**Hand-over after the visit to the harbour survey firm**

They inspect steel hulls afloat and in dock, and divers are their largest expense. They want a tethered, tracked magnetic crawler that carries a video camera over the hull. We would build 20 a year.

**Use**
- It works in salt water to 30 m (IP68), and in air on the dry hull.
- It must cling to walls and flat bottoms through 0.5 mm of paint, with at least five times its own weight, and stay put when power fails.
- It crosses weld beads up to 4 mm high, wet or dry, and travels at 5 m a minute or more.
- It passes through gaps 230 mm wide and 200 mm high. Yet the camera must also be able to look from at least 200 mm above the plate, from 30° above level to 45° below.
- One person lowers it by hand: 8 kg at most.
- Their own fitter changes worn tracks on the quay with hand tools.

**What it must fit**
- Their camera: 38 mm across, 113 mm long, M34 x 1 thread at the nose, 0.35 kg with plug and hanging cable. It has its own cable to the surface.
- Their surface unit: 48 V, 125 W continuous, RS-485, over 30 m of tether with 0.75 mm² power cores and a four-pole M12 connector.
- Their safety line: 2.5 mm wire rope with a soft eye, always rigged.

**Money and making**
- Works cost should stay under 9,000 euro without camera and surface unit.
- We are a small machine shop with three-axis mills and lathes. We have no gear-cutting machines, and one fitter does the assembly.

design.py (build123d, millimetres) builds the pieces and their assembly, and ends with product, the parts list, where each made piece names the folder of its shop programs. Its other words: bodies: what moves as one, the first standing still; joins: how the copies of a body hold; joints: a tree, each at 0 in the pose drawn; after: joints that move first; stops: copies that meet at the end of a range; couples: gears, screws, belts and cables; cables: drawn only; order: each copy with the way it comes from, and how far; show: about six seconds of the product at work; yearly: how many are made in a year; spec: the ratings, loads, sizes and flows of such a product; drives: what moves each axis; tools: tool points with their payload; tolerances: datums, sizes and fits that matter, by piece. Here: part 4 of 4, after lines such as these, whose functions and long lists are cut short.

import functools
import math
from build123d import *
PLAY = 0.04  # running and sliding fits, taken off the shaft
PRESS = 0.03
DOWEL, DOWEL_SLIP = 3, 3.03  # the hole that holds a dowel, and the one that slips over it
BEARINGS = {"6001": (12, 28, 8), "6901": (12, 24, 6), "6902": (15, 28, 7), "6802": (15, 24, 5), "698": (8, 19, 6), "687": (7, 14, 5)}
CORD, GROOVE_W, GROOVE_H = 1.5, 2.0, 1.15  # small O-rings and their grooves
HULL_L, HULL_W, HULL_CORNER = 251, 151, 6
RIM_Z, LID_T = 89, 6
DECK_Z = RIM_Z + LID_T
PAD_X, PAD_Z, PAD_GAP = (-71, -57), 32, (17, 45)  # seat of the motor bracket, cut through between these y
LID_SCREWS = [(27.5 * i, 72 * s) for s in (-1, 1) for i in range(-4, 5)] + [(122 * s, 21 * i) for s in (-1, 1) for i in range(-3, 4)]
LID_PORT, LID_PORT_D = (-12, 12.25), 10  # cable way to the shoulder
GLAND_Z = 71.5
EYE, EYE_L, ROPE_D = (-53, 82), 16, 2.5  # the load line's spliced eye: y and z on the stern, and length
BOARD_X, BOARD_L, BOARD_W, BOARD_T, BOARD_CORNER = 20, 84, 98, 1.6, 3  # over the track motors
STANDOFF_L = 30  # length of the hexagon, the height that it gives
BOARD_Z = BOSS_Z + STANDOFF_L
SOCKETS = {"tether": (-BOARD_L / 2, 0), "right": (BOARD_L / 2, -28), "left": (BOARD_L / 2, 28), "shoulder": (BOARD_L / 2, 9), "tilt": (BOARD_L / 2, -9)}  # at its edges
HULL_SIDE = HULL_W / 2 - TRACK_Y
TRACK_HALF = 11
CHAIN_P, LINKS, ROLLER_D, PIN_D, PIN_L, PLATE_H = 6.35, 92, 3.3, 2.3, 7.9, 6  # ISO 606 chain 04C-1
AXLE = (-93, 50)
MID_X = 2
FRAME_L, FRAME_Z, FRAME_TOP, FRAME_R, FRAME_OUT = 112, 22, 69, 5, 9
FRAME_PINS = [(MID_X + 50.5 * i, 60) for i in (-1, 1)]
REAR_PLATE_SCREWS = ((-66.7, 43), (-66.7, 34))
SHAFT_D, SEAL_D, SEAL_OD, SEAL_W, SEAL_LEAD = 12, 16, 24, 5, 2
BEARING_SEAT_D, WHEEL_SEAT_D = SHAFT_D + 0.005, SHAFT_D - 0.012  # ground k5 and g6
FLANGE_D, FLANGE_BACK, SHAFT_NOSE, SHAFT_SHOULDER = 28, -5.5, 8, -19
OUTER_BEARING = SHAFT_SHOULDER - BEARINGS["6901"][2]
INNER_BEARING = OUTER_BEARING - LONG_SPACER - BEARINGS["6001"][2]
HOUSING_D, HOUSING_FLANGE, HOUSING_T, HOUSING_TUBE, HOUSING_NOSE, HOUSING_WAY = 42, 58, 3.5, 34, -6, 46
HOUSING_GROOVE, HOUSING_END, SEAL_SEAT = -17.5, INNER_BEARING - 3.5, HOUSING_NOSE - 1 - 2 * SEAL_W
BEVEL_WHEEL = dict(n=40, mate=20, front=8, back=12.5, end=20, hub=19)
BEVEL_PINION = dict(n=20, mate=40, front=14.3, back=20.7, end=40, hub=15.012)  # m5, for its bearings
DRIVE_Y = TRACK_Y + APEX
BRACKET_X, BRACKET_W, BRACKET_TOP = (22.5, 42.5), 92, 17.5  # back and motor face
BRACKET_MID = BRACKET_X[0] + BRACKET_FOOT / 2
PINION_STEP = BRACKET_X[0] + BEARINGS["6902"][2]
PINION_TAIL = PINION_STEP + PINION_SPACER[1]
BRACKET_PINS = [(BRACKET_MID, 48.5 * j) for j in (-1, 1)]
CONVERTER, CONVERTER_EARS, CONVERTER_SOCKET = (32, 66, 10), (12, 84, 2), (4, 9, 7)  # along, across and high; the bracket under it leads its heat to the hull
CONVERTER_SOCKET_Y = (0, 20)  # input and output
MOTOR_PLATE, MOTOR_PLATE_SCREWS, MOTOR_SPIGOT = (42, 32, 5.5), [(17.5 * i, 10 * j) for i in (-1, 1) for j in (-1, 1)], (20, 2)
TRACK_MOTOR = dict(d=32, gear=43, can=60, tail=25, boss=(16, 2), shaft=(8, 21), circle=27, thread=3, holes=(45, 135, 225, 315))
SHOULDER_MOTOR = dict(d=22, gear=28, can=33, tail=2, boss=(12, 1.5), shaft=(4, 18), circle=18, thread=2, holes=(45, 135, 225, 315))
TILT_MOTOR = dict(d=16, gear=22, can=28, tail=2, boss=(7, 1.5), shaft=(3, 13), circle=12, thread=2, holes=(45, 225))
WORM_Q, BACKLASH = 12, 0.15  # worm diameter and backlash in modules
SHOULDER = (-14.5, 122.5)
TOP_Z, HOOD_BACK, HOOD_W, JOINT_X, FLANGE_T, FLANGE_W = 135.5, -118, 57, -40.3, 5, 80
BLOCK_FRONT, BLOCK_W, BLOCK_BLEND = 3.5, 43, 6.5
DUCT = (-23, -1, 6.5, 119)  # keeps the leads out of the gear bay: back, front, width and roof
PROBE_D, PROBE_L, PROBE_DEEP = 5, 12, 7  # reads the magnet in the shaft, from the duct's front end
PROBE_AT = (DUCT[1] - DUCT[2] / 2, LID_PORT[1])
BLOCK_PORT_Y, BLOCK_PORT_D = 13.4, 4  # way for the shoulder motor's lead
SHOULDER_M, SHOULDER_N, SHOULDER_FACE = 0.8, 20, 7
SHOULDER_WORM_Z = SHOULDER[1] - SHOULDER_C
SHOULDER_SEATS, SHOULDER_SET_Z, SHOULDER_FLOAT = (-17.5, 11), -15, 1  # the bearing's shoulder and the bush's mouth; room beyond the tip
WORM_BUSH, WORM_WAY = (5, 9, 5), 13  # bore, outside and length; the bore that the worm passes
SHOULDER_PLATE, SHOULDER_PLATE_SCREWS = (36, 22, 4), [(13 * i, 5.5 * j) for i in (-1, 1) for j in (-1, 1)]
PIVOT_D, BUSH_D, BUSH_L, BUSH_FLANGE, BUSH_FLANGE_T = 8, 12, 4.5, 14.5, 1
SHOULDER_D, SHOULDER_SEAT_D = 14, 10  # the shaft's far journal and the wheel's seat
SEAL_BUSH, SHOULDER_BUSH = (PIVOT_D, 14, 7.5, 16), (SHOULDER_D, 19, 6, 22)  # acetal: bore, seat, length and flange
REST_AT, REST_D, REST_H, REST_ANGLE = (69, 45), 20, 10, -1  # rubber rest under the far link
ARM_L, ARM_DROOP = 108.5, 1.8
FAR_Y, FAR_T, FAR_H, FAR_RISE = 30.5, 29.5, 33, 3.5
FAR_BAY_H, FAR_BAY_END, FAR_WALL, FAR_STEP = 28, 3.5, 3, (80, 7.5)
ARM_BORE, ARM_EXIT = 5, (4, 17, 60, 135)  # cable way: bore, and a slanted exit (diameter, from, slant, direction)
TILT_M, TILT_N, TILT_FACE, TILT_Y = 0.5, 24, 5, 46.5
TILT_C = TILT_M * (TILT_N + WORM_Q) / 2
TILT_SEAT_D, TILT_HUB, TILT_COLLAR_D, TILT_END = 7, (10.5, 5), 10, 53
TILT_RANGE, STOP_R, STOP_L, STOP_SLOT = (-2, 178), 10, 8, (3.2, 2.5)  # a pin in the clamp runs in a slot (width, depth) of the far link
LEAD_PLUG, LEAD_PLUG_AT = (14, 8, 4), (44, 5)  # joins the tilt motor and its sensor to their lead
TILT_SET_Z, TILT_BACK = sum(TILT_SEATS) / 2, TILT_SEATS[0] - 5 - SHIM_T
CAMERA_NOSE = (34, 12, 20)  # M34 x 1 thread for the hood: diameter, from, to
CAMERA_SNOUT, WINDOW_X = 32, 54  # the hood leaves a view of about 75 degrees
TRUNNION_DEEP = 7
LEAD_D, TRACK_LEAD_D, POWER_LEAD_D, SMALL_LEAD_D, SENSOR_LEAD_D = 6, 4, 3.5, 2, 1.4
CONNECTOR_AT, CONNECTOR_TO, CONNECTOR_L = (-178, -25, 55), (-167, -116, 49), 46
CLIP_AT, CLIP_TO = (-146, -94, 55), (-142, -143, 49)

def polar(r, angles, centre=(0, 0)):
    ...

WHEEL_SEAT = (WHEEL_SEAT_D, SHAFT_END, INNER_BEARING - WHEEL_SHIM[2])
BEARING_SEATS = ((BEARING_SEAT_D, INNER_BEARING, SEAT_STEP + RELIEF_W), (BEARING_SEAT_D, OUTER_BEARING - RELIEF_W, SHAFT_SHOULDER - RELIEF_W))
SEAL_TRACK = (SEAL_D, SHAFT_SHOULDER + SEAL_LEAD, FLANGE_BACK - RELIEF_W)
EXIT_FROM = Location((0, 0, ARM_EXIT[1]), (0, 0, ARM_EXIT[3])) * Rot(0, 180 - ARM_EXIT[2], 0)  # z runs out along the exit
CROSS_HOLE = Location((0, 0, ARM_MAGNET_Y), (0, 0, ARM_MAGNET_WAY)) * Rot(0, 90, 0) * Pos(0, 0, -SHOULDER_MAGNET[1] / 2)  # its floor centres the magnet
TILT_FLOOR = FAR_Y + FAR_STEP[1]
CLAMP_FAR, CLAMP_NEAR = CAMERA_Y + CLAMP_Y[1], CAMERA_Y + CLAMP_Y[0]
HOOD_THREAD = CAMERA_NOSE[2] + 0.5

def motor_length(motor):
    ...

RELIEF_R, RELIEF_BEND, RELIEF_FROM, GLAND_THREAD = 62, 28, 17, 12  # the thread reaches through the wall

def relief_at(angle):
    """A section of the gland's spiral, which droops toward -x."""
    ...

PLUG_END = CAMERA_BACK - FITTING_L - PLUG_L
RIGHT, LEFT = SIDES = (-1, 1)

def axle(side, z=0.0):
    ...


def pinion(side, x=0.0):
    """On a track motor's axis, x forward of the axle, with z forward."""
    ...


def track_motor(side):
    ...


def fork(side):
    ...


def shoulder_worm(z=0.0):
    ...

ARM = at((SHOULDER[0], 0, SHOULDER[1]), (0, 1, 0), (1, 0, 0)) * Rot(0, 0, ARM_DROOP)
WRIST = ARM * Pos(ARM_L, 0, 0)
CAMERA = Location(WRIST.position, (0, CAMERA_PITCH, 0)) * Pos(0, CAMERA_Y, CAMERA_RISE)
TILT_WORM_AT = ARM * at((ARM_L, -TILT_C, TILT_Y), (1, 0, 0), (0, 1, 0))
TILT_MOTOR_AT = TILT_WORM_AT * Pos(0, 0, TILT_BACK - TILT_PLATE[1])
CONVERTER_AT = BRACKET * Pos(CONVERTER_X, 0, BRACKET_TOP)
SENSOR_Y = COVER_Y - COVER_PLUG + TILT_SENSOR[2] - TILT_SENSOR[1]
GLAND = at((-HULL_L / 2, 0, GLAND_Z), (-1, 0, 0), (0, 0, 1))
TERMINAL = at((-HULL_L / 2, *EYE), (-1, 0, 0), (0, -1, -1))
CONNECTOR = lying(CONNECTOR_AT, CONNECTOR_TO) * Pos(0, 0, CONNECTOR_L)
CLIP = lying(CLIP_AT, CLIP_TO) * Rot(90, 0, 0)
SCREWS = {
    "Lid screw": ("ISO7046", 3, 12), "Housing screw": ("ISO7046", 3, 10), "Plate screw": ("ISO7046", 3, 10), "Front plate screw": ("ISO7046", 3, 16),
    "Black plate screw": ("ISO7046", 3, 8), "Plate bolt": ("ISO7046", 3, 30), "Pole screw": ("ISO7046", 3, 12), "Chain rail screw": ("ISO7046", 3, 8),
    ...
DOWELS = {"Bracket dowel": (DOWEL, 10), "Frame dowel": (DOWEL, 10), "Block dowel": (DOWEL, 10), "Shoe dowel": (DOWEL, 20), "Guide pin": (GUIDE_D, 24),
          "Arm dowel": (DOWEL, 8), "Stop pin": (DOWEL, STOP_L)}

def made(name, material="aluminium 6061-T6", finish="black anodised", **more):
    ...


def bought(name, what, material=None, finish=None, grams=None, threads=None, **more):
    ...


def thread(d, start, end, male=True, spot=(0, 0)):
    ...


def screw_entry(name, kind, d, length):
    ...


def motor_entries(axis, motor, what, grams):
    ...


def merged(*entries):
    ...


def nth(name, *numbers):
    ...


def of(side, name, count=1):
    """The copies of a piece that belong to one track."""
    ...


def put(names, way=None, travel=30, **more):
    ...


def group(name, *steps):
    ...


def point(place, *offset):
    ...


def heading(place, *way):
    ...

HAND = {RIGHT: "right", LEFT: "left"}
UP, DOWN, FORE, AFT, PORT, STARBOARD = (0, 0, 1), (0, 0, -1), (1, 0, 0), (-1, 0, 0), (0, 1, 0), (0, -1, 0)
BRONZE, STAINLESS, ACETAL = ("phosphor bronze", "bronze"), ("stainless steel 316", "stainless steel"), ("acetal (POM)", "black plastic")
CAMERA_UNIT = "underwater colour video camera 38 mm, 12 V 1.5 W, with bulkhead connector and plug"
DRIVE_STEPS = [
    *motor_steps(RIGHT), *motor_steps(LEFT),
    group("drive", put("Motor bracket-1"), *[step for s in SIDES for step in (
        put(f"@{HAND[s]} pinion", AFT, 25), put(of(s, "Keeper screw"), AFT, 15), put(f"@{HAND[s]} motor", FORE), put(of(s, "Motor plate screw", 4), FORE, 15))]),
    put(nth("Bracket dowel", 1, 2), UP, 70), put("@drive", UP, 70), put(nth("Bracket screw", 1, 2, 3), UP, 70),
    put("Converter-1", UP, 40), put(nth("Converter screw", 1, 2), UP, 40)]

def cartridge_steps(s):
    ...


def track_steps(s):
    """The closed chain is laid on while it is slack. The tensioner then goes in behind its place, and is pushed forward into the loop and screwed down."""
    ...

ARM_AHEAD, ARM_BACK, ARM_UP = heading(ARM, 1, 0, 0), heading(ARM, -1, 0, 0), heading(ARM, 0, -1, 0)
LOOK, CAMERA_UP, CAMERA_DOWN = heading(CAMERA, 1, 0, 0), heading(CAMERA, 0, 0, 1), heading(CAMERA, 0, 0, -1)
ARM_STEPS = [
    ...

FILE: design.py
    group("tilt gear", put("@tilt drive"), put("@tilt wheel", heading(ARM, 0, 1, 0), 20)),
    group("shoulder shaft", put("Shoulder shaft-1"), put("Shoulder angle magnet-1", heading(ARM * CROSS_HOLE, 0, 0, 1), 15), put("Lead grommet-2", heading(ARM * EXIT_FROM, 0, 0, 1), 10),
          put("Arm dowel-1", PORT), put("Shoulder O-ring-1", STARBOARD, 70), put("Shoulder tolerance ring-1", STARBOARD, 50), put("Pivot O-ring-1", STARBOARD)),
    *[group(f"seal bush {k}", put(f"Seal bush-{k}"), put(f"Seal bush O-ring-{k}", PORT)) for k in (1, 2)],
    group("shoulder bush", put("Shoulder bush-1"), put("Shoulder bush O-ring-1", STARBOARD)),
    group("far link", put("Far link-1"), put("@seal bush 2", STARBOARD), put("Arm O-ring-1", STARBOARD), put("Tilt lead plug-1", PORT, 35)),
    group("cover", put("Far link cover-1"), put("Cover O-ring-1", STARBOARD), put("Tilt angle sensor-1", STARBOARD)),
    group("camera", put(["Camera housing-1", "Camera module-1", "Camera window-1", "Camera bulkhead fitting-1", "Camera plug-1"]), put("Lens hood-1", LOOK)),
    group("clamp", put("Camera clamp-1"), put("Pivot pin-1", STARBOARD), put("Stop pin-1", PORT)),
    group("near link", put("Near link-1"), put("Bush-1", STARBOARD), put("Bush-2", PORT)),
    group("hood", put("Motor hood-1"), put("Desiccant-1", FORE, 60)),
    group("shoulder", put("Shoulder block-1"), put("@shoulder bush", PORT), put("Shoulder angle sensor-1", DOWN, 40), put("Block stud-1", FORE), put("Stud nut-1", FORE),
          put("Worm bush-1", AFT, 50), put("Shoulder worm wheel-1", DOWN, 45), put("@shoulder shaft", PORT, 75), put("@seal bush 1", STARBOARD),
          put("@shoulder worm", AFT, 50, lead=math.pi * SHOULDER_M, at=point(shoulder_worm())), put(nth("Shoulder plate screw", 1, 2, 3, 4), AFT, 12), put("Hood O-ring-1", AFT, 80), put("@hood", AFT, 80),
          put(nth("Hood screw", 1, 2) + nth("Long hood screw", 1, 2), AFT, 20), put("Grease plug-1", UP),
          put("@far link", PORT), put(nth("Arm screw", 1, 2, 3, 4), PORT, 40), put("Shaft grommet-1", PORT, 40), put("@tilt gear", PORT, 45), put(nth("Tilt bracket screw", 1, 2), PORT, 35),
          put("@cover", PORT), put(nth("Cover screw", 1, 2), PORT),
          put("@clamp", STARBOARD, 20), put("Trunnion set screw-1", CAMERA_DOWN), put("Thrust washer-1", STARBOARD), put("@near link", STARBOARD), put("Link set screw-1", ARM_UP), put("Block O-ring-1", DOWN)),
    group("lid", put("Lid-1"), put("Port grommet-1", DOWN), put("Arm rest-1", UP), put(nth("Block dowel", 1, 2), UP), put("@shoulder", UP), put(nth("Block screw", 1, 2, 3, 4), DOWN)),
]


def lead(d, finish, *points):
    return {"d": d, "finish": finish, "through": [[body, list(spot), list(Vector(way).normalized())] for body, spot, way in points]}


def socket_at(name, out=0.0):
    """The mouth of a socket at the board's edge, or a point so far ahead of it."""
    return BOARD_X + SOCKETS[name][0] + out, SOCKETS[name][1], BOARD_Z + BOARD_T + 3.5


def track_lead(s):
    tail = point(track_motor(s), 0, 0, -motor_length(TRACK_MOTOR))
    return lead(TRACK_LEAD_D, "black PVC", ("hull", (tail[0], tail[1], tail[2] - 4), FORE), ("hull", (tail[0] + 14, SOCKETS[HAND[s]][1], 60), UP),
                ("hull", socket_at(HAND[s], tail[0] - socket_at(HAND[s])[0]), AFT), ("hull", socket_at(HAND[s]), AFT))


def service_loop(name, port, y):
    """Through the lid and over the board, with slack in the bow, so that the lid can be lifted and the lead unplugged."""
    end = SOCKETS[name][1]
    return (("hull", (*port, DECK_Z), DOWN), ("hull", (*port, RIM_Z), DOWN), ("hull", (port[0] + 8, y, 81), FORE), ("hull", (98, y, 85), FORE), ("hull", (109, (y + end) / 2, 76), DOWN),
            ("hull", (98, end, 66), AFT), ("hull", socket_at(name, 10), AFT), ("hull", socket_at(name), AFT))


def supply_lead():
    """From the converter's output in a half turn over its top and down to the board, with slack to pull either plug."""
    (x, y, z), (_, across, _) = CONVERTER_OUT, socket_at("tether")
    low, high = Vector(x - LEAD_STRAIGHT, y, z), Vector(x - LEAD_STRAIGHT, across, SUPPLY_LEAD_Z)
    bend = (low + high) / 2 + Vector(AFT) * (high - low).length / 2
    return lead(POWER_LEAD_D, "black PVC", ("hull", CONVERTER_OUT, AFT), ("hull", low, AFT), ("hull", bend, high - low), ("hull", high, FORE),
                ("hull", (CONVERTER_AT.position.X + CONVERTER[0] / 4, across, SUPPLY_LEAD_Z), FORE), ("hull", socket_at("tether", -LEAD_STRAIGHT), FORE), ("hull", socket_at("tether"), FORE))


def dowel_hole(spot, d=DOWEL):
    return {"at": list(spot), "d": d, "size": "H7", "position": 0.05}


def frame_tolerances(hand):
    """The dowel's hole and slot place the frame, and its threads for the rear plate place the steady pin. hand: 1 on the right."""
    (hole, slot), z = FRAME_PINS, hand * (HULL_SIDE + 3)
    return {"general": "ISO 2768-mK", "datums": [[hole[0], hole[1] - 5, hand * HULL_SIDE], [MID_X, FRAME_TOP, 0], [MID_X + FRAME_L / 2, slot[1], 0]],
            "features": [dowel_hole((*hole, z), DOWEL_SLIP), *[{"at": [slot[0], slot[1] + j * DOWEL_SLIP / 2, z], "place": 0.02} for j in (-1, 1)],
                         *[{"at": [*spot, hand * (TRACK_HALF - 3)], "d": 3, "position": 0.1} for spot in REAR_PLATE_SCREWS]]}


SHOULDER_TAIL = JOINT_X - SHOULDER_PLATE[2] - motor_length(SHOULDER_MOTOR) + 1
PORT_WAYS = polar(1.7, (180, 60, -60), LID_PORT)
PLUG_FRONT = point(ARM, LEAD_PLUG_AT[0] + LEAD_PLUG[0] / 2, LEAD_PLUG_AT[1], FAR_Y + FAR_WALL + 2)
JACKET_END = (-104, 0, GLAND_Z)  # the grey lead's cores part here
CONVERTER_IN, CONVERTER_OUT = (point(CONVERTER_AT, -CONVERTER[0] / 2 - CONVERTER_SOCKET[0], y, CONVERTER[2] / 2) for y in CONVERTER_SOCKET_Y)
LEAD_STRAIGHT, SUPPLY_LEAD_Z = 8, 83  # what a plug stands out of its socket, and the lead's height over the converter
PLUG_TIP = point(CAMERA, PLUG_END - 12, 0, 0)
TAPE_END, SLEEVE_END, SPLICE_END = (-134, 5, 134.5), (-168, 5, 118), (-133, -76, 62)
TETHER_END, CAMERA_LEAD_END = (-155, -195, 37), (-218, -229, 47)
JOINT_SLEEVE, FAR_SPLICE_END = (((-131, -159, 72), (-0.4, -1, -0.25)), ((-157, -197, 61), (-0.95, -1, -0.3))), (-146, -179, 40)  # shrunk over a joint in the camera's cable, and over the load line's splice

product = {
    "name": "Tethered tracked magnetic hull inspection crawler",
    "yearly": 20,
    "pieces": merged(
        *map(made, ("Hull", "Lid", "Bearing housing", "Motor bracket", "Track motor plate", "Sprocket", "Right track frame", "Left track frame", "Side plate",
                    "Right rear plate", "Left rear plate", "Right front plate", "Left front plate", "Tension block", "Idler fork", "Shoulder block",
                    "Motor hood", "Shoulder motor plate", "Near link", "Far link", "Far link cover", "Tilt bracket", "Tilt motor plate", "Camera clamp")),
        *[made(name, *STAINLESS) for name in ("Drive shaft", "Bearing spacer", "Pinion spacer", "Steady pin", "Idler pin", "Shoulder shaft", "Tilt shaft", "Pivot pin", "Load line bollard")],
        *[made(name, *BRONZE) for name in ("Idler", "Bush")],
        *[made(name, "case-hardening steel 16MnCr5", "steel") for name in ("Shoulder worm", "Tilt worm")],
        *[made(name, "stainless steel 430", "stainless steel") for name in ("Right pole shoe", "Left pole shoe")],
        *[made(name, *ACETAL) for name in ("Top rail", "Chain rail", "Heel shoe", "Toe shoe", "Seal bush", "Shoulder bush")],
        made("Tread pad", "rubber CR", "black rubber"), made("Control board", "FR4", "green"),
        made("Lens hood", *ACETAL, threads=[thread(CAMERA_NOSE[0], CAMERA_NOSE[1], HOOD_THREAD, False)]),
        *[screw_entry(name, *size) for name, size in SCREWS.items()],
        *[bought(name, f"ISO2338 {d}x{length}", *STAINLESS) for name, (d, length) in DOWELS.items()],
        *[bought(f"{name} {part}", f"BEARING {number}") for part in ("outer", "inner") for name, number in
          (("Drive bearing", "6901"), ("Wheel bearing", "6001"), ("Pinion head bearing", "6902"), ("Pinion bearing", "6802"), ("Worm rear bearing", "698"))],
        bought("Worm bush", "sintered bronze bush 5 x 9 x 5", "sintered bronze SINT-A50, oil-soaked", "bronze", 1.45),
        bought("Converter", "potted step-down DC-DC converter, 30 to 60 V in, 24 V 8 A out, 96%, common negative, with input fuse, surge and reverse protection, and keyed sockets",
               "aluminium 6061-T6", "black anodised", 50),
        *[bought(name, what, "rubber NBR", "black rubber") for name, what in
          (("Housing O-ring", "ORING 39.5x1.5"), ("Pivot O-ring", "ORING 5.5x1.5"), ("Shoulder O-ring", "ORING 11.5x1.5"), ("Seal bush O-ring", "ORING 11.5x1.5"),
           ("Shoulder bush O-ring", "ORING 16.5x1.5"), ("Arm O-ring", "ORING 18x1.5"), ("Lid O-ring", "O-ring 228 x 2, NBR 70"),
           ("Block O-ring", "O-ring 61 x 1.5, NBR 70"), ("Hood O-ring", "O-ring 51 x 1.5, NBR 70"), ("Cover O-ring", "O-ring 88 x 1.5, NBR 70"),
           ("Shaft seal", "rotary shaft seal 16 x 24 x 5, pressure type for 5 bar, nbr, stainless spring"))],
        motor_entries("Track", TRACK_MOTOR, "planetary gear motor 32 mm, 24 V 40 W, 54 rpm, 5 N m (7.5 N m peak), keyed shaft, suppressed, with encoder and power-off brake (6 N m at the output)", 455),
        motor_entries("Shoulder", SHOULDER_MOTOR, "planetary gear motor 22 mm, 24 V 6 W, 85 rpm, 0.35 N m, suppressed", 105),
        motor_entries("Tilt", TILT_MOTOR, "planetary gear motor 16 mm, 24 V 2.4 W, 120 rpm, 0.08 N m, suppressed", 45),
        *[bought(f"Bevel {part}", f"straight bevel gear module 1, {gear['n']} teeth, ratio 2, face 7, case-hardened 58 HRC and lapped, {bore}, greased", "case-hardening steel 16MnCr5", "steel")
          for part, gear, bore in (("wheel", BEVEL_WHEEL, "bore 12 H7 with keyway 4"), ("pinion", BEVEL_PINION, "hub ground 15 m5, bore 8 D10 with keyway 3"))],
        *[bought(f"{axis} worm wheel", f"throated worm wheel module {m}, {n} teeth, for a single right-handed start on {m * WORM_Q:g} mm, bore {bore} H7, aluminium bronze CuAl10Ni5Fe4, greased",
                 "aluminium bronze", "bronze", grams)
          for axis, m, n, bore, grams in (("Shoulder", SHOULDER_M, SHOULDER_N, SHOULDER_SEAT_D, 9), ("Tilt", TILT_M, TILT_N, TILT_SEAT_D, 4.5))],
        *[bought(f"Tilt bearing {part}", "BEARING 687, 7 x 14 x 5", "bearing steel 100Cr6", "steel", grams) for part, grams in (("outer", 2), ("inner", 1))],
        bought("Shoulder tolerance ring", "tolerance ring 9 x 10 x 10, slips at 3 N m", "spring steel", "steel", 0.4, flexible=True),
        bought("Tilt tolerance ring", "tolerance ring 6 x 7 x 8, slips at 0.9 N m", "spring steel", "steel", 0.2, flexible=True),
        bought("Angle magnet", "NdFeB rod magnet 4 x 6, magnetised across, nickel-plated", "neodymium", "nickel", 0.6),
        bought("Shoulder angle magnet", "NdFeB rod magnet N45 8 x 8, magnetised along, nickel-plated", "neodymium", "nickel", 3),
        bought("Shoulder angle sensor", "absolute off-axis magnetic angle sensor, 3.3 V, analogue output, potted probe 5 x 12", "PBT-GF30", "black plastic", 0.5),
        bought("Tilt angle sensor", "absolute on-axis magnetic angle sensor, 3.3 V, analogue output, potted disc 12 x 4", "PBT-GF30", "black plastic", 0.8),
        bought("Tilt lead plug", "keyed in-line plug and socket, 5 ways at 1.25 mm, 1 A", "PA6", "white plastic", 0.4),
        *[bought(name, f"shim ring {size}, steel, chosen to suit from 0.1 to 1 mm", "spring steel", "steel") for name, size in
          (("Wheel shim", "12 x 16 x 0.5"), ("Shoulder shim", "16 x 18.8 x 0.3"), ("Tilt shim", "7 x 9 x 0.3"))],
        bought("Thrust washer", "polymer thrust washer 8 x 15 x 1.5", "acetal (POM)", "black plastic", 0.3),
        bought("Arm rest", "self-adhesive rubber foot 20 x 10", "rubber EPDM", "black rubber", 3),
        bought("Circlip", "bore circlip DIN 472 28 x 1.2, groove 29.4 x 1.3", "spring steel", "blackened steel", 1.8, flexible=True),
        bought("Worm circlip", "shaft circlip DIN 471 8 x 0.8, groove 7.6 x 0.9", "spring steel", "blackened steel", 0.24, flexible=True),
        bought("Key", "square-ended parallel key DIN6885 B 4 x 4 x 10", "steel C45", "steel", 1.3),
        bought("Standoff", "male-female hexagon standoff M3 x 30 + 6, 5.5 across flats, brass", "brass", "nickel", 6.7,
               [thread(3, -0.75, -6), thread(3, STANDOFF_L, STANDOFF_L - 6, False)]),
        bought("Shoe nut", "ISO10511 M3", *STAINLESS),
        bought("End washer", "penny washer M4 x 16", *STAINLESS, 1.7),
        bought("Steady bush", "polymer plain bush 8 x 10 x 8", "acetal (POM)", "black plastic", 0.3),
        bought("Tension nut", "ISO4035 M4", *STAINLESS), bought("Stud nut", "ISO4032 M3", *STAINLESS),
        # The chain pulls 268 N at the rated torque and 395 N at the peak: 24 and 36 MPa on its pins, which are hard for that. It stays austenitic, or it would short the magnet.
        bought("Chain", "roller chain 04C-1, stainless, 92 pitches, riveted endless, with K1 tabs on both sides of every link; pins and bushes of 316, surface-hardened to 1000 HV "
                        "and greased; 2.5 kN breaking load, ordered for a working load of 0.4 kN", "stainless steel 304", "dark grey steel", 150),
        bought("Wear strip", "self-lubricating wear strip 0.8 thick, on a glass-fibre backing for bonding, slit 5.9 wide", "glass-fibre epoxy laminate", "black plastic", 0.8, flexible=True),
        bought("Magnet", "NdFeB block magnet N52 100 x 25 x 10, magnetised through 10, nickel and epoxy coated", "neodymium", "black paint", 188),
        bought("Cable gland", "cable gland M12 x 1.5 with long thread, spiral bend relief and O-ring, IP68 to 5 bar", "PA6", "black plastic", 7, [thread(12, 0, -GLAND_THREAD)]),
        bought("Test plug", "screw plug M8 x 1 with bonded seal", *STAINLESS, 6, [thread(8, 0, -8)]),
        bought("Grease plug", "slotted screw plug M5 with bonded seal", *STAINLESS, 2, [thread(5, 0, -3)]),
        bought("Load line terminal", "soft eye of 2.5 mm wire rope with a swaged ferrule", "stainless steel 316", "dark grey steel", 3),
        bought("Load line clip", "snap hook 50 x 3.5", "stainless steel 316", "dark grey steel", 9),
        bought("Port grommet", "flanged cable grommet 10 x 7", "rubber EPDM", "black rubber", 0.5),
        bought("Shaft grommet", "sealing cable grommet 5 x 2", "silicone", "black rubber", 0.15),
        bought("Lead grommet", "cable sleeve 2.5 x 4 x 4", "silicone", "black rubber", 0.04),
        bought("Anode", "zinc disc anode 30 x 6", "zinc", "zinc", 25),
        bought("Desiccant", "self-adhesive silica gel pack 2 g", "paper", "white plastic", 2),
        bought("Tether connector", "pressure-tight M12 4-pin connector, 63 V 12 A, IP68 to 10 bar when mated, moulded on its cable", "TPU", "#e8b90f plastic", 6),
        bought("Connector coupling", "M12 x 1 coupling nut and screw, knurled, with double O-ring", "stainless steel 316", "stainless steel", 16),
        bought("Camera housing", CAMERA_UNIT, "aluminium 6061-T6", "#1c1c20 anodised", 130, [thread(CAMERA_NOSE[0], CAMERA_NOSE[1], CAMERA_NOSE[2])]),
        bought("Camera module", CAMERA_UNIT, "FR4", "black plastic", 20), bought("Camera window", CAMERA_UNIT, "glass", "clear", 8),
        bought("Camera bulkhead fitting", CAMERA_UNIT, "brass", "brass", 22), bought("Camera plug", CAMERA_UNIT, "rubber CR", "black rubber", 22)),
    "bodies": {
        "hull": ["Hull-1"],
        **{f"{HAND[s]} sprocket": [*[c for name in ("Drive shaft", "Bearing spacer", "Wheel shim", "Key", "Bevel wheel", "End washer", "Shaft end screw, thread lock", "Steady bush", "Sprocket",
                                                    "Drive bearing inner", "Wheel bearing inner") for c in of(s, name)], *of(s, "Hub screw", 4)] for s in SIDES},
        **{f"{HAND[s]} pinion": [c for name in ("Bevel pinion", "Track motor shaft", "Pinion head bearing inner", "Pinion spacer", "Pinion bearing inner") for c in of(s, name)] for s in SIDES},
        **{f"{HAND[s]} idler": of(s, "Idler") for s in SIDES},
        "shoulder worm": ["Shoulder worm-1", "Shoulder worm set screw-1", "Shoulder motor shaft-1", "Worm rear bearing inner-1", "Worm circlip-1"],
        "arm": ["Shoulder shaft-1", "Shaft grommet-1", "Lead grommet-2", "Arm dowel-1", "Shoulder angle magnet-1", "Pivot O-ring-1", "Shoulder O-ring-1", "Shoulder worm wheel-1", "Shoulder tolerance ring-1", "Thrust washer-1",
                "Near link-1", "Link set screw-1", "Far link-1", "Arm O-ring-1", "Far link cover-1", "Cover O-ring-1", "Tilt angle sensor-1", "Tilt lead plug-1", "Tilt bracket-1",
                "Tilt motor plate-1", "Tilt gear motor-1", "Seal bush-2", "Seal bush O-ring-2", *nth("Arm screw", 1, 2, 3, 4),
                *[c for name in ("Bush", "Cover screw", "Tilt bracket screw", "Tilt plate screw", "Tilt motor screw", "Tilt bearing outer") for c in nth(name, 1, 2)]],
        "tilt worm": ["Tilt worm-1", "Tilt worm set screw-1", "Tilt shim-1", "Tilt motor shaft-1", *nth("Tilt bearing inner", 1, 2)],
        "camera": ["Tilt shaft-1", "Angle magnet-1", "Pivot O-ring-2", "Tilt worm wheel-1", "Tilt tolerance ring-1", "Pivot pin-1", "Stop pin-1", "Camera clamp-1", "Trunnion set screw-1",
                   *nth("Clamp screw", 1, 2), "Camera housing-1", "Camera module-1", "Camera window-1", "Camera bulkhead fitting-1", "Camera plug-1", "Lens hood-1"]},
    # Bearings, seals and dowels get their grip from their seats' tolerances; most are drawn at the nominal size
    "joins": [
        *[[a, b, how] for s in SIDES for names, count, into, how in (
            ("Shaft seal", 2, of(s, "Bearing housing"), "press"), ("Drive bearing inner", 1, of(s, "Drive shaft"), "press"), ("Wheel bearing inner", 1, of(s, "Drive shaft"), "press"),
            ("Steady bush", 1, of(s, "Drive shaft"), "press"), ("Pinion head bearing inner", 1, of(s, "Bevel pinion"), "press"), ("Pinion bearing inner", 1, of(s, "Bevel pinion"), "press"),
            ("Bracket dowel", 1, ["Hull-1"], "press"), ("Frame dowel", 2, ["Hull-1"], "press"), ("Shoe dowel", 1, [f"{HAND[s].title()} track frame-1"], "press"),
            ("Guide pin", 1, of(s, "Idler fork"), "press"), ("Magnet", 1, of(s, "Right pole shoe") + of(s, "Left pole shoe"), "glue"), ("Tread pad", LINKS, of(s, "Chain"), "glue"))
          for a in of(s, names, count) for b in into],
        *[[strip, shoe, "glue"] for s in SIDES for strip, shoe in zip(of(s, "Wear strip", 2), of(s, "Right pole shoe") + of(s, "Left pole shoe"))],
        *[[c, "Near link-1", "press"] for c in nth("Bush", 1, 2)], *[[c, "Shoulder block-1", "press"] for c in ("Seal bush-1", "Shoulder bush-1", "Worm bush-1")], ["Seal bush-2", "Far link-1", "press"],
        *[[f"{axis} tolerance ring-1", f"{axis} {piece}-1", "press"] for axis in ("Shoulder", "Tilt") for piece in ("shaft", "worm wheel")],
        *[[c, "Tilt worm-1", "press"] for c in nth("Tilt bearing inner", 1, 2)], ["Worm rear bearing inner-1", "Shoulder worm-1", "press"],
        *[[c, "Lid-1", "press"] for c in nth("Block dowel", 1, 2)], ["Arm dowel-1", "Shoulder shaft-1", "press"], ["Stop pin-1", "Camera clamp-1", "press"],
        ["Shoulder angle magnet-1", "Shoulder shaft-1", "glue"], ["Angle magnet-1", "Tilt shaft-1", "glue"], ["Shoulder angle sensor-1", "Shoulder block-1", "glue"],
        ["Tilt angle sensor-1", "Far link cover-1", "glue"], ["Tilt lead plug-1", "Far link-1", "glue"], ["Load line terminal-1", "Load line bollard-1", "tie"],
        ["Pivot pin-1", "Camera clamp-1", "press"], ["Camera clamp-1", "Camera housing-1", "clamp"], ["Desiccant-1", "Motor hood-1", "glue"],
        ["Port grommet-1", "Lid-1", "press"], ["Shaft grommet-1", "Shoulder shaft-1", "press"], ["Arm rest-1", "Lid-1", "glue"],
        ["Lead grommet-1", "Shoulder motor plate-1", "press"], ["Lead grommet-2", "Shoulder shaft-1", "press"]],

    "joints": [
        *[{"name": f"{HAND[s]} track", "type": "hinge", "on": "hull", "moves": f"{HAND[s]} sprocket", "at": point(axle(s)), "axis": PORT} for s in SIDES],
        *[{"name": f"{HAND[s]} pinion", "type": "hinge", "on": "hull", "moves": f"{HAND[s]} pinion", "at": point(pinion(s, BRACKET_MID)), "axis": FORE} for s in SIDES],
        *[{"name": f"{HAND[s]} idler", "type": "hinge", "on": "hull", "moves": f"{HAND[s]} idler", "at": point(fork(s)), "axis": PORT} for s in SIDES],
        {"name": "shoulder", "type": "hinge", "on": "hull", "moves": "arm", "at": point(ARM), "axis": STARBOARD, "range": [REST_ANGLE, 90]},
        {"name": "shoulder worm", "type": "hinge", "on": "hull", "moves": "shoulder worm", "at": point(shoulder_worm()), "axis": FORE},
        # The tilt's range is that between its stops. From the two angle sensors the controller keeps the camera and its cable off hull, block and hood: folded, it allows 0 to 5;
        # with the shoulder at 30, 2 to 75; at 45, 8 to 160; at 60, 15 to 160; at 90, from 37 to the stop; and in proportion between these.
        {"name": "tilt", "type": "hinge", "on": "arm", "moves": "camera", "at": point(WRIST), "axis": PORT, "range": list(TILT_RANGE), "after": {"shoulder": 90}},
        {"name": "tilt worm", "type": "hinge", "on": "arm", "moves": "tilt worm", "at": point(TILT_WORM_AT), "axis": ARM_AHEAD}],
    "stops": [{"joint": "shoulder", "at": REST_ANGLE, "between": ["Far link-1", "Arm rest-1"]},
              *[{"joint": "tilt", "at": end, "between": ["Stop pin-1", "Far link-1"]} for end in TILT_RANGE]],
    "couples": [
        *[{"follows": f"{HAND[s]} pinion", "drive": f"{HAND[s]} track", "ratio": -s * BEVEL_WHEEL["n"] / BEVEL_PINION["n"], "between": of(s, "Bevel pinion") + of(s, "Bevel wheel")} for s in SIDES],
        *[{"follows": f"{HAND[s]} idler", "drive": f"{HAND[s]} track", "between": of(s, "Idler") + of(s, "Sprocket"), "belt": of(s, "Chain")[0]} for s in SIDES],
        {"follows": "shoulder worm", "drive": "shoulder", "ratio": -SHOULDER_N, "between": ["Shoulder worm-1", "Shoulder worm wheel-1"]},
        {"follows": "tilt worm", "drive": "tilt", "ratio": -TILT_N, "between": ["Tilt worm-1", "Tilt worm wheel-1"]}],
    # The bevel gears pass 95% of the motors' torque; a pivot turn on a wall takes about 8 N m a track. The brakes hold the robot without power.
    # The worms pass 31% to 42%, and hold the arm together with their gearboxes. The bridges' current limits keep the arm's peaks under what its tolerance rings slip at.
    "drives": [
        *[{"joint": f"{HAND[s]} track", "by": of(s, "Track gear motor") + of(s, "Track motor shaft"), "rated": 9.5, "peak": 14, "speed": 162, "brake": True} for s in SIDES],
        {"joint": "shoulder", "by": ["Shoulder gear motor-1", "Shoulder motor shaft-1"], "rated": 1.8, "peak": 2.9, "speed": 25},
        {"joint": "tilt", "by": ["Tilt gear motor-1", "Tilt motor shaft-1"], "rated": 0.5, "peak": 0.8, "speed": 30}],
    "tools": [{"on": "Camera housing-1", "at": point(CAMERA, WINDOW_X, 0, 0), "payload_kg": 0}],  # the camera itself is the load
    # Rails: 48 V, 2.6 A (3.9 A at the peak) from the surface unit, which holds the stop button, through the M12 connector and the grey lead to the converter.
    #   30 m of 0.75 mm2 cores have 1.56 ohm and leave it 44 V (42 V at the peak); 50 m leave 36 V. The lead's RS-485 pair goes on to J1.
    #   24 V, 4.6 A (6.5 A at the peak) from the converter to J1, fused on the board, for the bridges and the brakes.
    #   5 V, 0.2 A from U2 for the encoders; 3.3 V, 0.1 A from U3 for the controller U1, the RS-485 transceiver U4 and the sensors.
    # Right track motor, encoder and brake: bridge U5, 2.9 A limit, brake switch Q2, J2, eight-core lead.  Left: U6, Q3, J3, eight-core lead.
    # Shoulder motor and angle sensor: U7, 0.25 A limit, J4, leads through the lid and the block's duct.  Tilt: U8, 0.1 A limit, J5, lead through the duct and the hollow shaft.
    # Each bridge reports its current to U1. All sleep, and the brakes are on, until U1 wakes them; the stop button has the same effect.
    # The angle sensors read the arm's own shafts, behind the tolerance rings, so the pose is known at power-up and after a slip, with no homing.
    # Leak watch (humidity, pressure, temperature) U9 and gyroscope U10: on the board, on U1's I2C bus.
    # Camera: 12 V and video on its own cable from the surface unit.  No fan.
    # The leads end in keyed plugs; the contacts of the arm's leads are clicked into theirs after threading.
    # The tether and the load line go on to the surface; only their ends near the robot are drawn
    "cables": [
        lead(LEAD_D, "#9aa7ad plastic", ("hull", TETHER_END, (-0.15, 1, 0.15)), ("hull", point(CONNECTOR, 0, 0, CONNECTOR_L), heading(CONNECTOR, 0, 0, -1)),
             ("hull", CONNECTOR_AT, heading(CONNECTOR, 0, 0, -1)), ("hull", point(GLAND * relief_at(RELIEF_BEND)), heading(GLAND * relief_at(RELIEF_BEND), 0, 0, -1)),
             ("hull", point(GLAND, 0, 0, RELIEF_FROM), FORE), ("hull", JACKET_END, FORE)),
        lead(POWER_LEAD_D, "black PVC", ("hull", JACKET_END, FORE), ("hull", CONVERTER_IN, FORE)),
        supply_lead(),
        lead(SMALL_LEAD_D, "black PVC", ("hull", JACKET_END, FORE), ("hull", (CONVERTER_IN[0], -3, 80), FORE), ("hull", (CONVERTER_AT.position.X + CONVERTER[0] / 2, -3, 80), FORE), ("hull", socket_at("tether"), FORE)),
        *map(track_lead, SIDES),
        lead(SMALL_LEAD_D, "black PVC", ("hull", (SHOULDER_TAIL, 9.5, SHOULDER_WORM_Z), PORT), ("hull", (SHOULDER_TAIL + 10, BLOCK_PORT_Y + 2, SHOULDER_WORM_Z), FORE),
             ("hull", (JOINT_X - 10, BLOCK_PORT_Y, SHOULDER_WORM_Z), FORE), ("hull", (DUCT[0] + 1, BLOCK_PORT_Y, SHOULDER_WORM_Z), FORE), ("hull", (*PORT_WAYS[0], 101), DOWN),
             *service_loop("shoulder", PORT_WAYS[0], 12)),
        lead(SENSOR_LEAD_D, "black PVC", ("hull", (*PROBE_AT, DUCT[3] + PROBE_DEEP - PROBE_L), DOWN), *service_loop("shoulder", PORT_WAYS[1], 15)),
        lead(SMALL_LEAD_D, "black PVC", ("arm", point(ARM, LEAD_PLUG_AT[0] - LEAD_PLUG[0] / 2, LEAD_PLUG_AT[1], FAR_Y + FAR_WALL + 2), ARM_BACK), ("arm", point(ARM, 8, 0, FAR_Y + 12), ARM_BACK),
             ("arm", point(ARM, 0, 0, FAR_Y + 4), STARBOARD), ("arm", point(ARM, 0, 0, ARM_EXIT[1] + 3.5), STARBOARD),
             ("arm", point(ARM * EXIT_FROM, 0, 0, 7), heading(ARM * EXIT_FROM, 0, 0, 1)), ("hull", (-19, 11, 110), (0.3, 0, -1)), *service_loop("tilt", PORT_WAYS[2], 8)),
        lead(SENSOR_LEAD_D, "black PVC", ("arm", point(TILT_MOTOR_AT, 0, 0, -motor_length(TILT_MOTOR)), ARM_BACK), ("arm", point(ARM, 23, -1, TILT_Y + 3), heading(ARM, 0, 1, 0)),
             ("arm", point(ARM, 50, 7, TILT_Y + 2), ARM_AHEAD), ("arm", point(ARM, 59, 6, FAR_Y + 11), STARBOARD), ("arm", PLUG_FRONT, ARM_BACK)),
        lead(SENSOR_LEAD_D, "black PVC", ("arm", point(WRIST, -4, 4.5, SENSOR_Y + 0.7), heading(ARM, -1, 0.5, -0.2)), ("arm", point(ARM, 86, 7.5, TILT_Y + 3), ARM_BACK), ("arm", PLUG_FRONT, ARM_BACK)),
        lead(10, "#33353a rubber", ("camera", PLUG_TIP, heading(CAMERA, -1, 0, 0)), ("hull", (-84, 5, 155.5), (-1, 0, -0.2)), ("hull", TAPE_END, (-1, 0, -0.48))),
        lead(7.5, "#33353a rubber", ("hull", TAPE_END, (-1, 0, -0.48)), ("hull", SLEEVE_END, (-1, 0, -0.5))),
        lead(5.5, "#5d5a5b rubber", ("hull", SLEEVE_END, (-1, -0.2, -0.5)), ("hull", (-190, -46, 97), (0.15, -1, -0.28)), ("hull", (-167, -93, 87), (0.8, -1, -0.23)),
             ("hull", (-129, -142, 75.5), (0.15, -1, -0.2)), ("hull", *JOINT_SLEEVE[0])),
        lead(6.2, "white plastic", *[("hull", *end) for end in JOINT_SLEEVE]), lead(5.5, "#5d5a5b rubber", ("hull", *JOINT_SLEEVE[1]), ("hull", (-201, -242, 51), (-1, -1, -0.2))),
        lead(4.5, "#e8b90f plastic", ("hull", (-149, -204, 36), (0, 1, 0.5)), ("hull", (-178, -182, 51), (-1, -0.1, 0.1)), ("hull", (-204, -201, 51), (-0.7, -1, -0.05)),
             ("hull", CAMERA_LEAD_END, (-0.6, -1, -0.15))),
        lead(9, "#e8b90f plastic", ("hull", CAMERA_LEAD_END, (-0.7, -1, -0.15)), ("hull", (-227, -242, 45), (-0.7, -1, -0.15))),
        lead(10, "#2b2d33 rubber", ("hull", TETHER_END, (0.2, -1, -0.15)), ("hull", (-150, -222, 33), (0.2, -1, -0.15))),
        lead(6, "#2b2d33 rubber", ("hull", point(TERMINAL, EYE_L, 0, 3.2), heading(TERMINAL, 1, 0, 0.2)), ("hull", SPLICE_END, (-0.1, -1, -0.6))),
        lead(2.5, "dark grey steel", ("hull", SPLICE_END, (-0.3, -1, -0.5)), ("hull", CLIP_AT, heading(CLIP, 0, 1, 0))),
        lead(5, "#2b2d33 rubber", ("hull", CLIP_TO, heading(CLIP, 0, 1, 0)), ("hull", FAR_SPLICE_END, (-0.1, -1, -0.2))),
        lead(2.5, "dark grey steel", ("hull", FAR_SPLICE_END, (-0.1, -1, -0.2)), ("hull", (-149, -204, 36), (-0.1, -1, -0.2)))],
    # The fits that the sea reaches go together with sealant, and each magnet is potted in epoxy between its poles.
    "order": [
        put("Hull-1"), put(nth("Standoff", 1, 2, 3, 4), UP, 70), put(["Cable gland-1", "Test plug-1"], AFT),
        group("bollard", put("Load line bollard-1"), put("Load line terminal-1", in_place="tied")), put("@bollard", AFT), put("Terminal screw-1", AFT),
        put("Anode-1", DOWN), put("Anode screw-1", DOWN), *DRIVE_STEPS, *cartridge_steps(RIGHT), *cartridge_steps(LEFT),
        put("Control board-1", UP, 40), put(nth("Board screw", 1, 2, 3, 4), UP, 40), *ARM_STEPS,
        put("Lid O-ring-1", UP), put("@lid", UP), put(nth("Lid screw", *range(1, len(LID_SCREWS) + 1)), UP, 55), *track_steps(RIGHT), *track_steps(LEFT),
        put("@camera", LOOK, 170), put(nth("Clamp screw", 1, 2), CAMERA_UP, 40),
        *[put(c, AFT) for c in ("Tether connector-1", "Connector coupling-1", "Tether connector-2")], put("Load line clip-1", UP)],
    "show": [
        {"move": {"right track": 240, "left track": 240}, "seconds": 1.5, "steady": True},
        {"move": {"shoulder": 90, "tilt": 79}, "seconds": 2},
        {"move": {"tilt": 150}, "seconds": 1},
        {"move": {"tilt": 45, "right track": 420, "left track": 60}, "seconds": 1.5},
        {"move": {"shoulder": 0, "tilt": 0}, "seconds": 1.5}],
    "tolerances": {
        "Hull": {"general": "ISO 2768-mK", "datums": [[0, HULL_W / 2 - 1.5, RIM_Z], [70, -HULL_W / 2, 82], [-HULL_L / 2, -20, 60]],
                 "features": [*[{"at": [AXLE[0], s * (HULL_W / 2 - 3), AXLE[1]], "d": HOUSING_D, "size": "H7", "position": 0.05, "ra": 0.8} for s in SIDES],
                              *[dowel_hole((x, s * (HULL_W / 2 - 3), z)) for s in SIDES for x, z in FRAME_PINS],
                              *[dowel_hole((AXLE[0] + x, y, PAD_Z - 3)) for x, y in BRACKET_PINS],
                              {"at": [AXLE[0] + BRACKET_MID, 10, PAD_Z], "place": 0.03}]},
        # The seats' sizes are the middles of their bands: k5 and g6 on the shaft, f7 on the housing's spigot. The seals' track is measured over its chrome.
        "Drive shaft": {"general": "ISO 2768-mK", "datums": [[0, BEARING_SEAT_D / 2, OUTER_BEARING + 3], [0, (SHAFT_D + 1) / 2, SHAFT_SHOULDER]],
                        "features": [{"at": [0, d / 2, (start + end) / 2], "size": size, "position": 0.02, "ra": 0.4}
                                     for (d, start, end), size in zip((WHEEL_SEAT, *BEARING_SEATS, SEAL_TRACK), ("js6", "js5", "js5", "h9"))]},
        "Bearing housing": {"general": "ISO 2768-mK", "datums": [[2 - HOUSING_FLANGE / 2, 0, HULL_SIDE], [(HOUSING_D - PLAY) / 2, 0, HULL_SIDE - 2]],
                            "features": [*[{"at": [0, 0, z + 3], "size": "H7", "position": 0.03, "ra": 0.8} for z in (INNER_BEARING, OUTER_BEARING)],
                                         {"at": [0, 0, SEAL_SEAT + SEAL_W], "size": "H8", "position": 0.05, "ra": 1.6},
                                         {"at": [(HOUSING_D - PLAY) / 2, 0, HULL_SIDE - 2], "size": "js7", "ra": 1.6},
                                         {"at": [HOUSING_D / 2 - GROOVE_H, 0, HOUSING_GROOVE], "size": "h9", "position": 0.05, "ra": 1.6}]},
        "Motor bracket": {"general": "ISO 2768-mK", "datums": [[BRACKET_MID, 12, PAD_Z - AXLE[1]], [BRACKET_X[1], 0, -14]],
                          "features": [*[{"at": [x, s * DRIVE_Y, 0], "d": d, "size": "H7", "position": 0.05, "ra": 0.8} for s in SIDES for x, d in
                                         ((PINION_STEP - 3, BEARINGS["6902"][1]), (PINION_TAIL + 2, BEARINGS["6802"][1]), (BRACKET_X[1] - 1.5, MOTOR_SPIGOT[0]))],
                                       dowel_hole((*BRACKET_PINS[0], PAD_Z - AXLE[1] + 3), DOWEL_SLIP),
                                       *[{"at": [BRACKET_MID + i * DOWEL_SLIP / 2, BRACKET_PINS[1][1], PAD_Z - AXLE[1] + 3], "place": 0.02} for i in (-1, 1)]]},
        "Track motor plate": {"general": "ISO 2768-mK", "datums": [[0, 15, MOTOR_PLATE[2]], [(MOTOR_SPIGOT[0] - PLAY) / 2, 0, MOTOR_PLATE[2] + 1]],
                              "features": [{"at": [(MOTOR_SPIGOT[0] - PLAY) / 2, 0, MOTOR_PLATE[2] + 1], "size": "js8"}, {"at": [0, 0, 1], "size": "H7", "position": 0.04}]},
        **{f"{HAND[s].title()} track frame": frame_tolerances(-s) for s in SIDES},
        "Shoulder block": {"general": "ISO 2768-mK", "datums": [[10, 0, DECK_Z], [JOINT_X, 0, TOP_Z - 6], [-5, -BLOCK_W / 2, TOP_Z - 3]],
                           "features": [*[{"at": [x, 0, SHOULDER_WORM_Z], "d": d, "size": "H7", "position": 0.04, "ra": 0.8}
                                          for x, d in ((JOINT_X + 5, BEARINGS["698"][1]), (SHOULDER[0] + SHOULDER_SEATS[1] + 2, WORM_BUSH[1]))],
                                        *[{"at": [SHOULDER[0], s * (BLOCK_W / 2 - 3), SHOULDER[1]], "d": bush[1], "size": "H7", "position": 0.04, "ra": 0.8}
                                          for s, bush in zip(SIDES, (SEAL_BUSH, SHOULDER_BUSH))]]},
        "Far link": {"general": "ISO 2768-mK", "datums": [[ARM_L / 2, 0, FAR_Y], [ARM_L, 0, FAR_Y + 4], [0, 0, FAR_Y + FAR_WALL / 2]],
                     "features": [{"at": [ARM_L, 0, FAR_Y + 4], "d": SEAL_BUSH[1], "size": "H7", "ra": 0.8},
                                  {"at": [ARM_L - 15, -FAR_BAY_H / 2 - FAR_RISE, TILT_Y], "place": 0.03}]},
        # The press seats of the pivot pin and of its bushes are s6.
        "Pivot pin": {"general": "ISO 2768-mK", "datums": [[(PIVOT_D + PRESS) / 2, 0, CLAMP_NEAR + TRUNNION_DEEP / 2], [0, 0, CLAMP_NEAR + TRUNNION_DEEP]],
                      "features": [{"at": [(PIVOT_D + PRESS) / 2, 0, CLAMP_NEAR + TRUNNION_DEEP / 2], "size": [-0.007, 0.002], "ra": 0.8}]},
        "Bush": {"general": "ISO 2768-mK", "datums": [[(BUSH_D + BUSH_FLANGE) / 4, 0, 0], [(BUSH_D + PRESS) / 2, 0, -BUSH_L / 2]],
                 "features": [{"at": [(BUSH_D + PRESS) / 2, 0, -BUSH_L / 2], "size": [-0.002, 0.009], "ra": 0.8}]},
        "Tilt bracket": {"general": "ISO 2768-mK", "datums": [[ARM_L - 15, 0, TILT_FLOOR], [ARM_L - 15, -FAR_BAY_H / 2 - FAR_RISE, TILT_Y]],
                         "features": [{"at": [ARM_L + TILT_SET_Z, -TILT_C, TILT_Y], "d": BEARINGS["687"][1], "size": "H7", "position": 0.04, "ra": 0.8}]}},
    "spec": {"grams": 6000, "volts": 48, "watts": 125, "ip": 68, "depth_m": 30, "use": "wet, outdoor"},
}
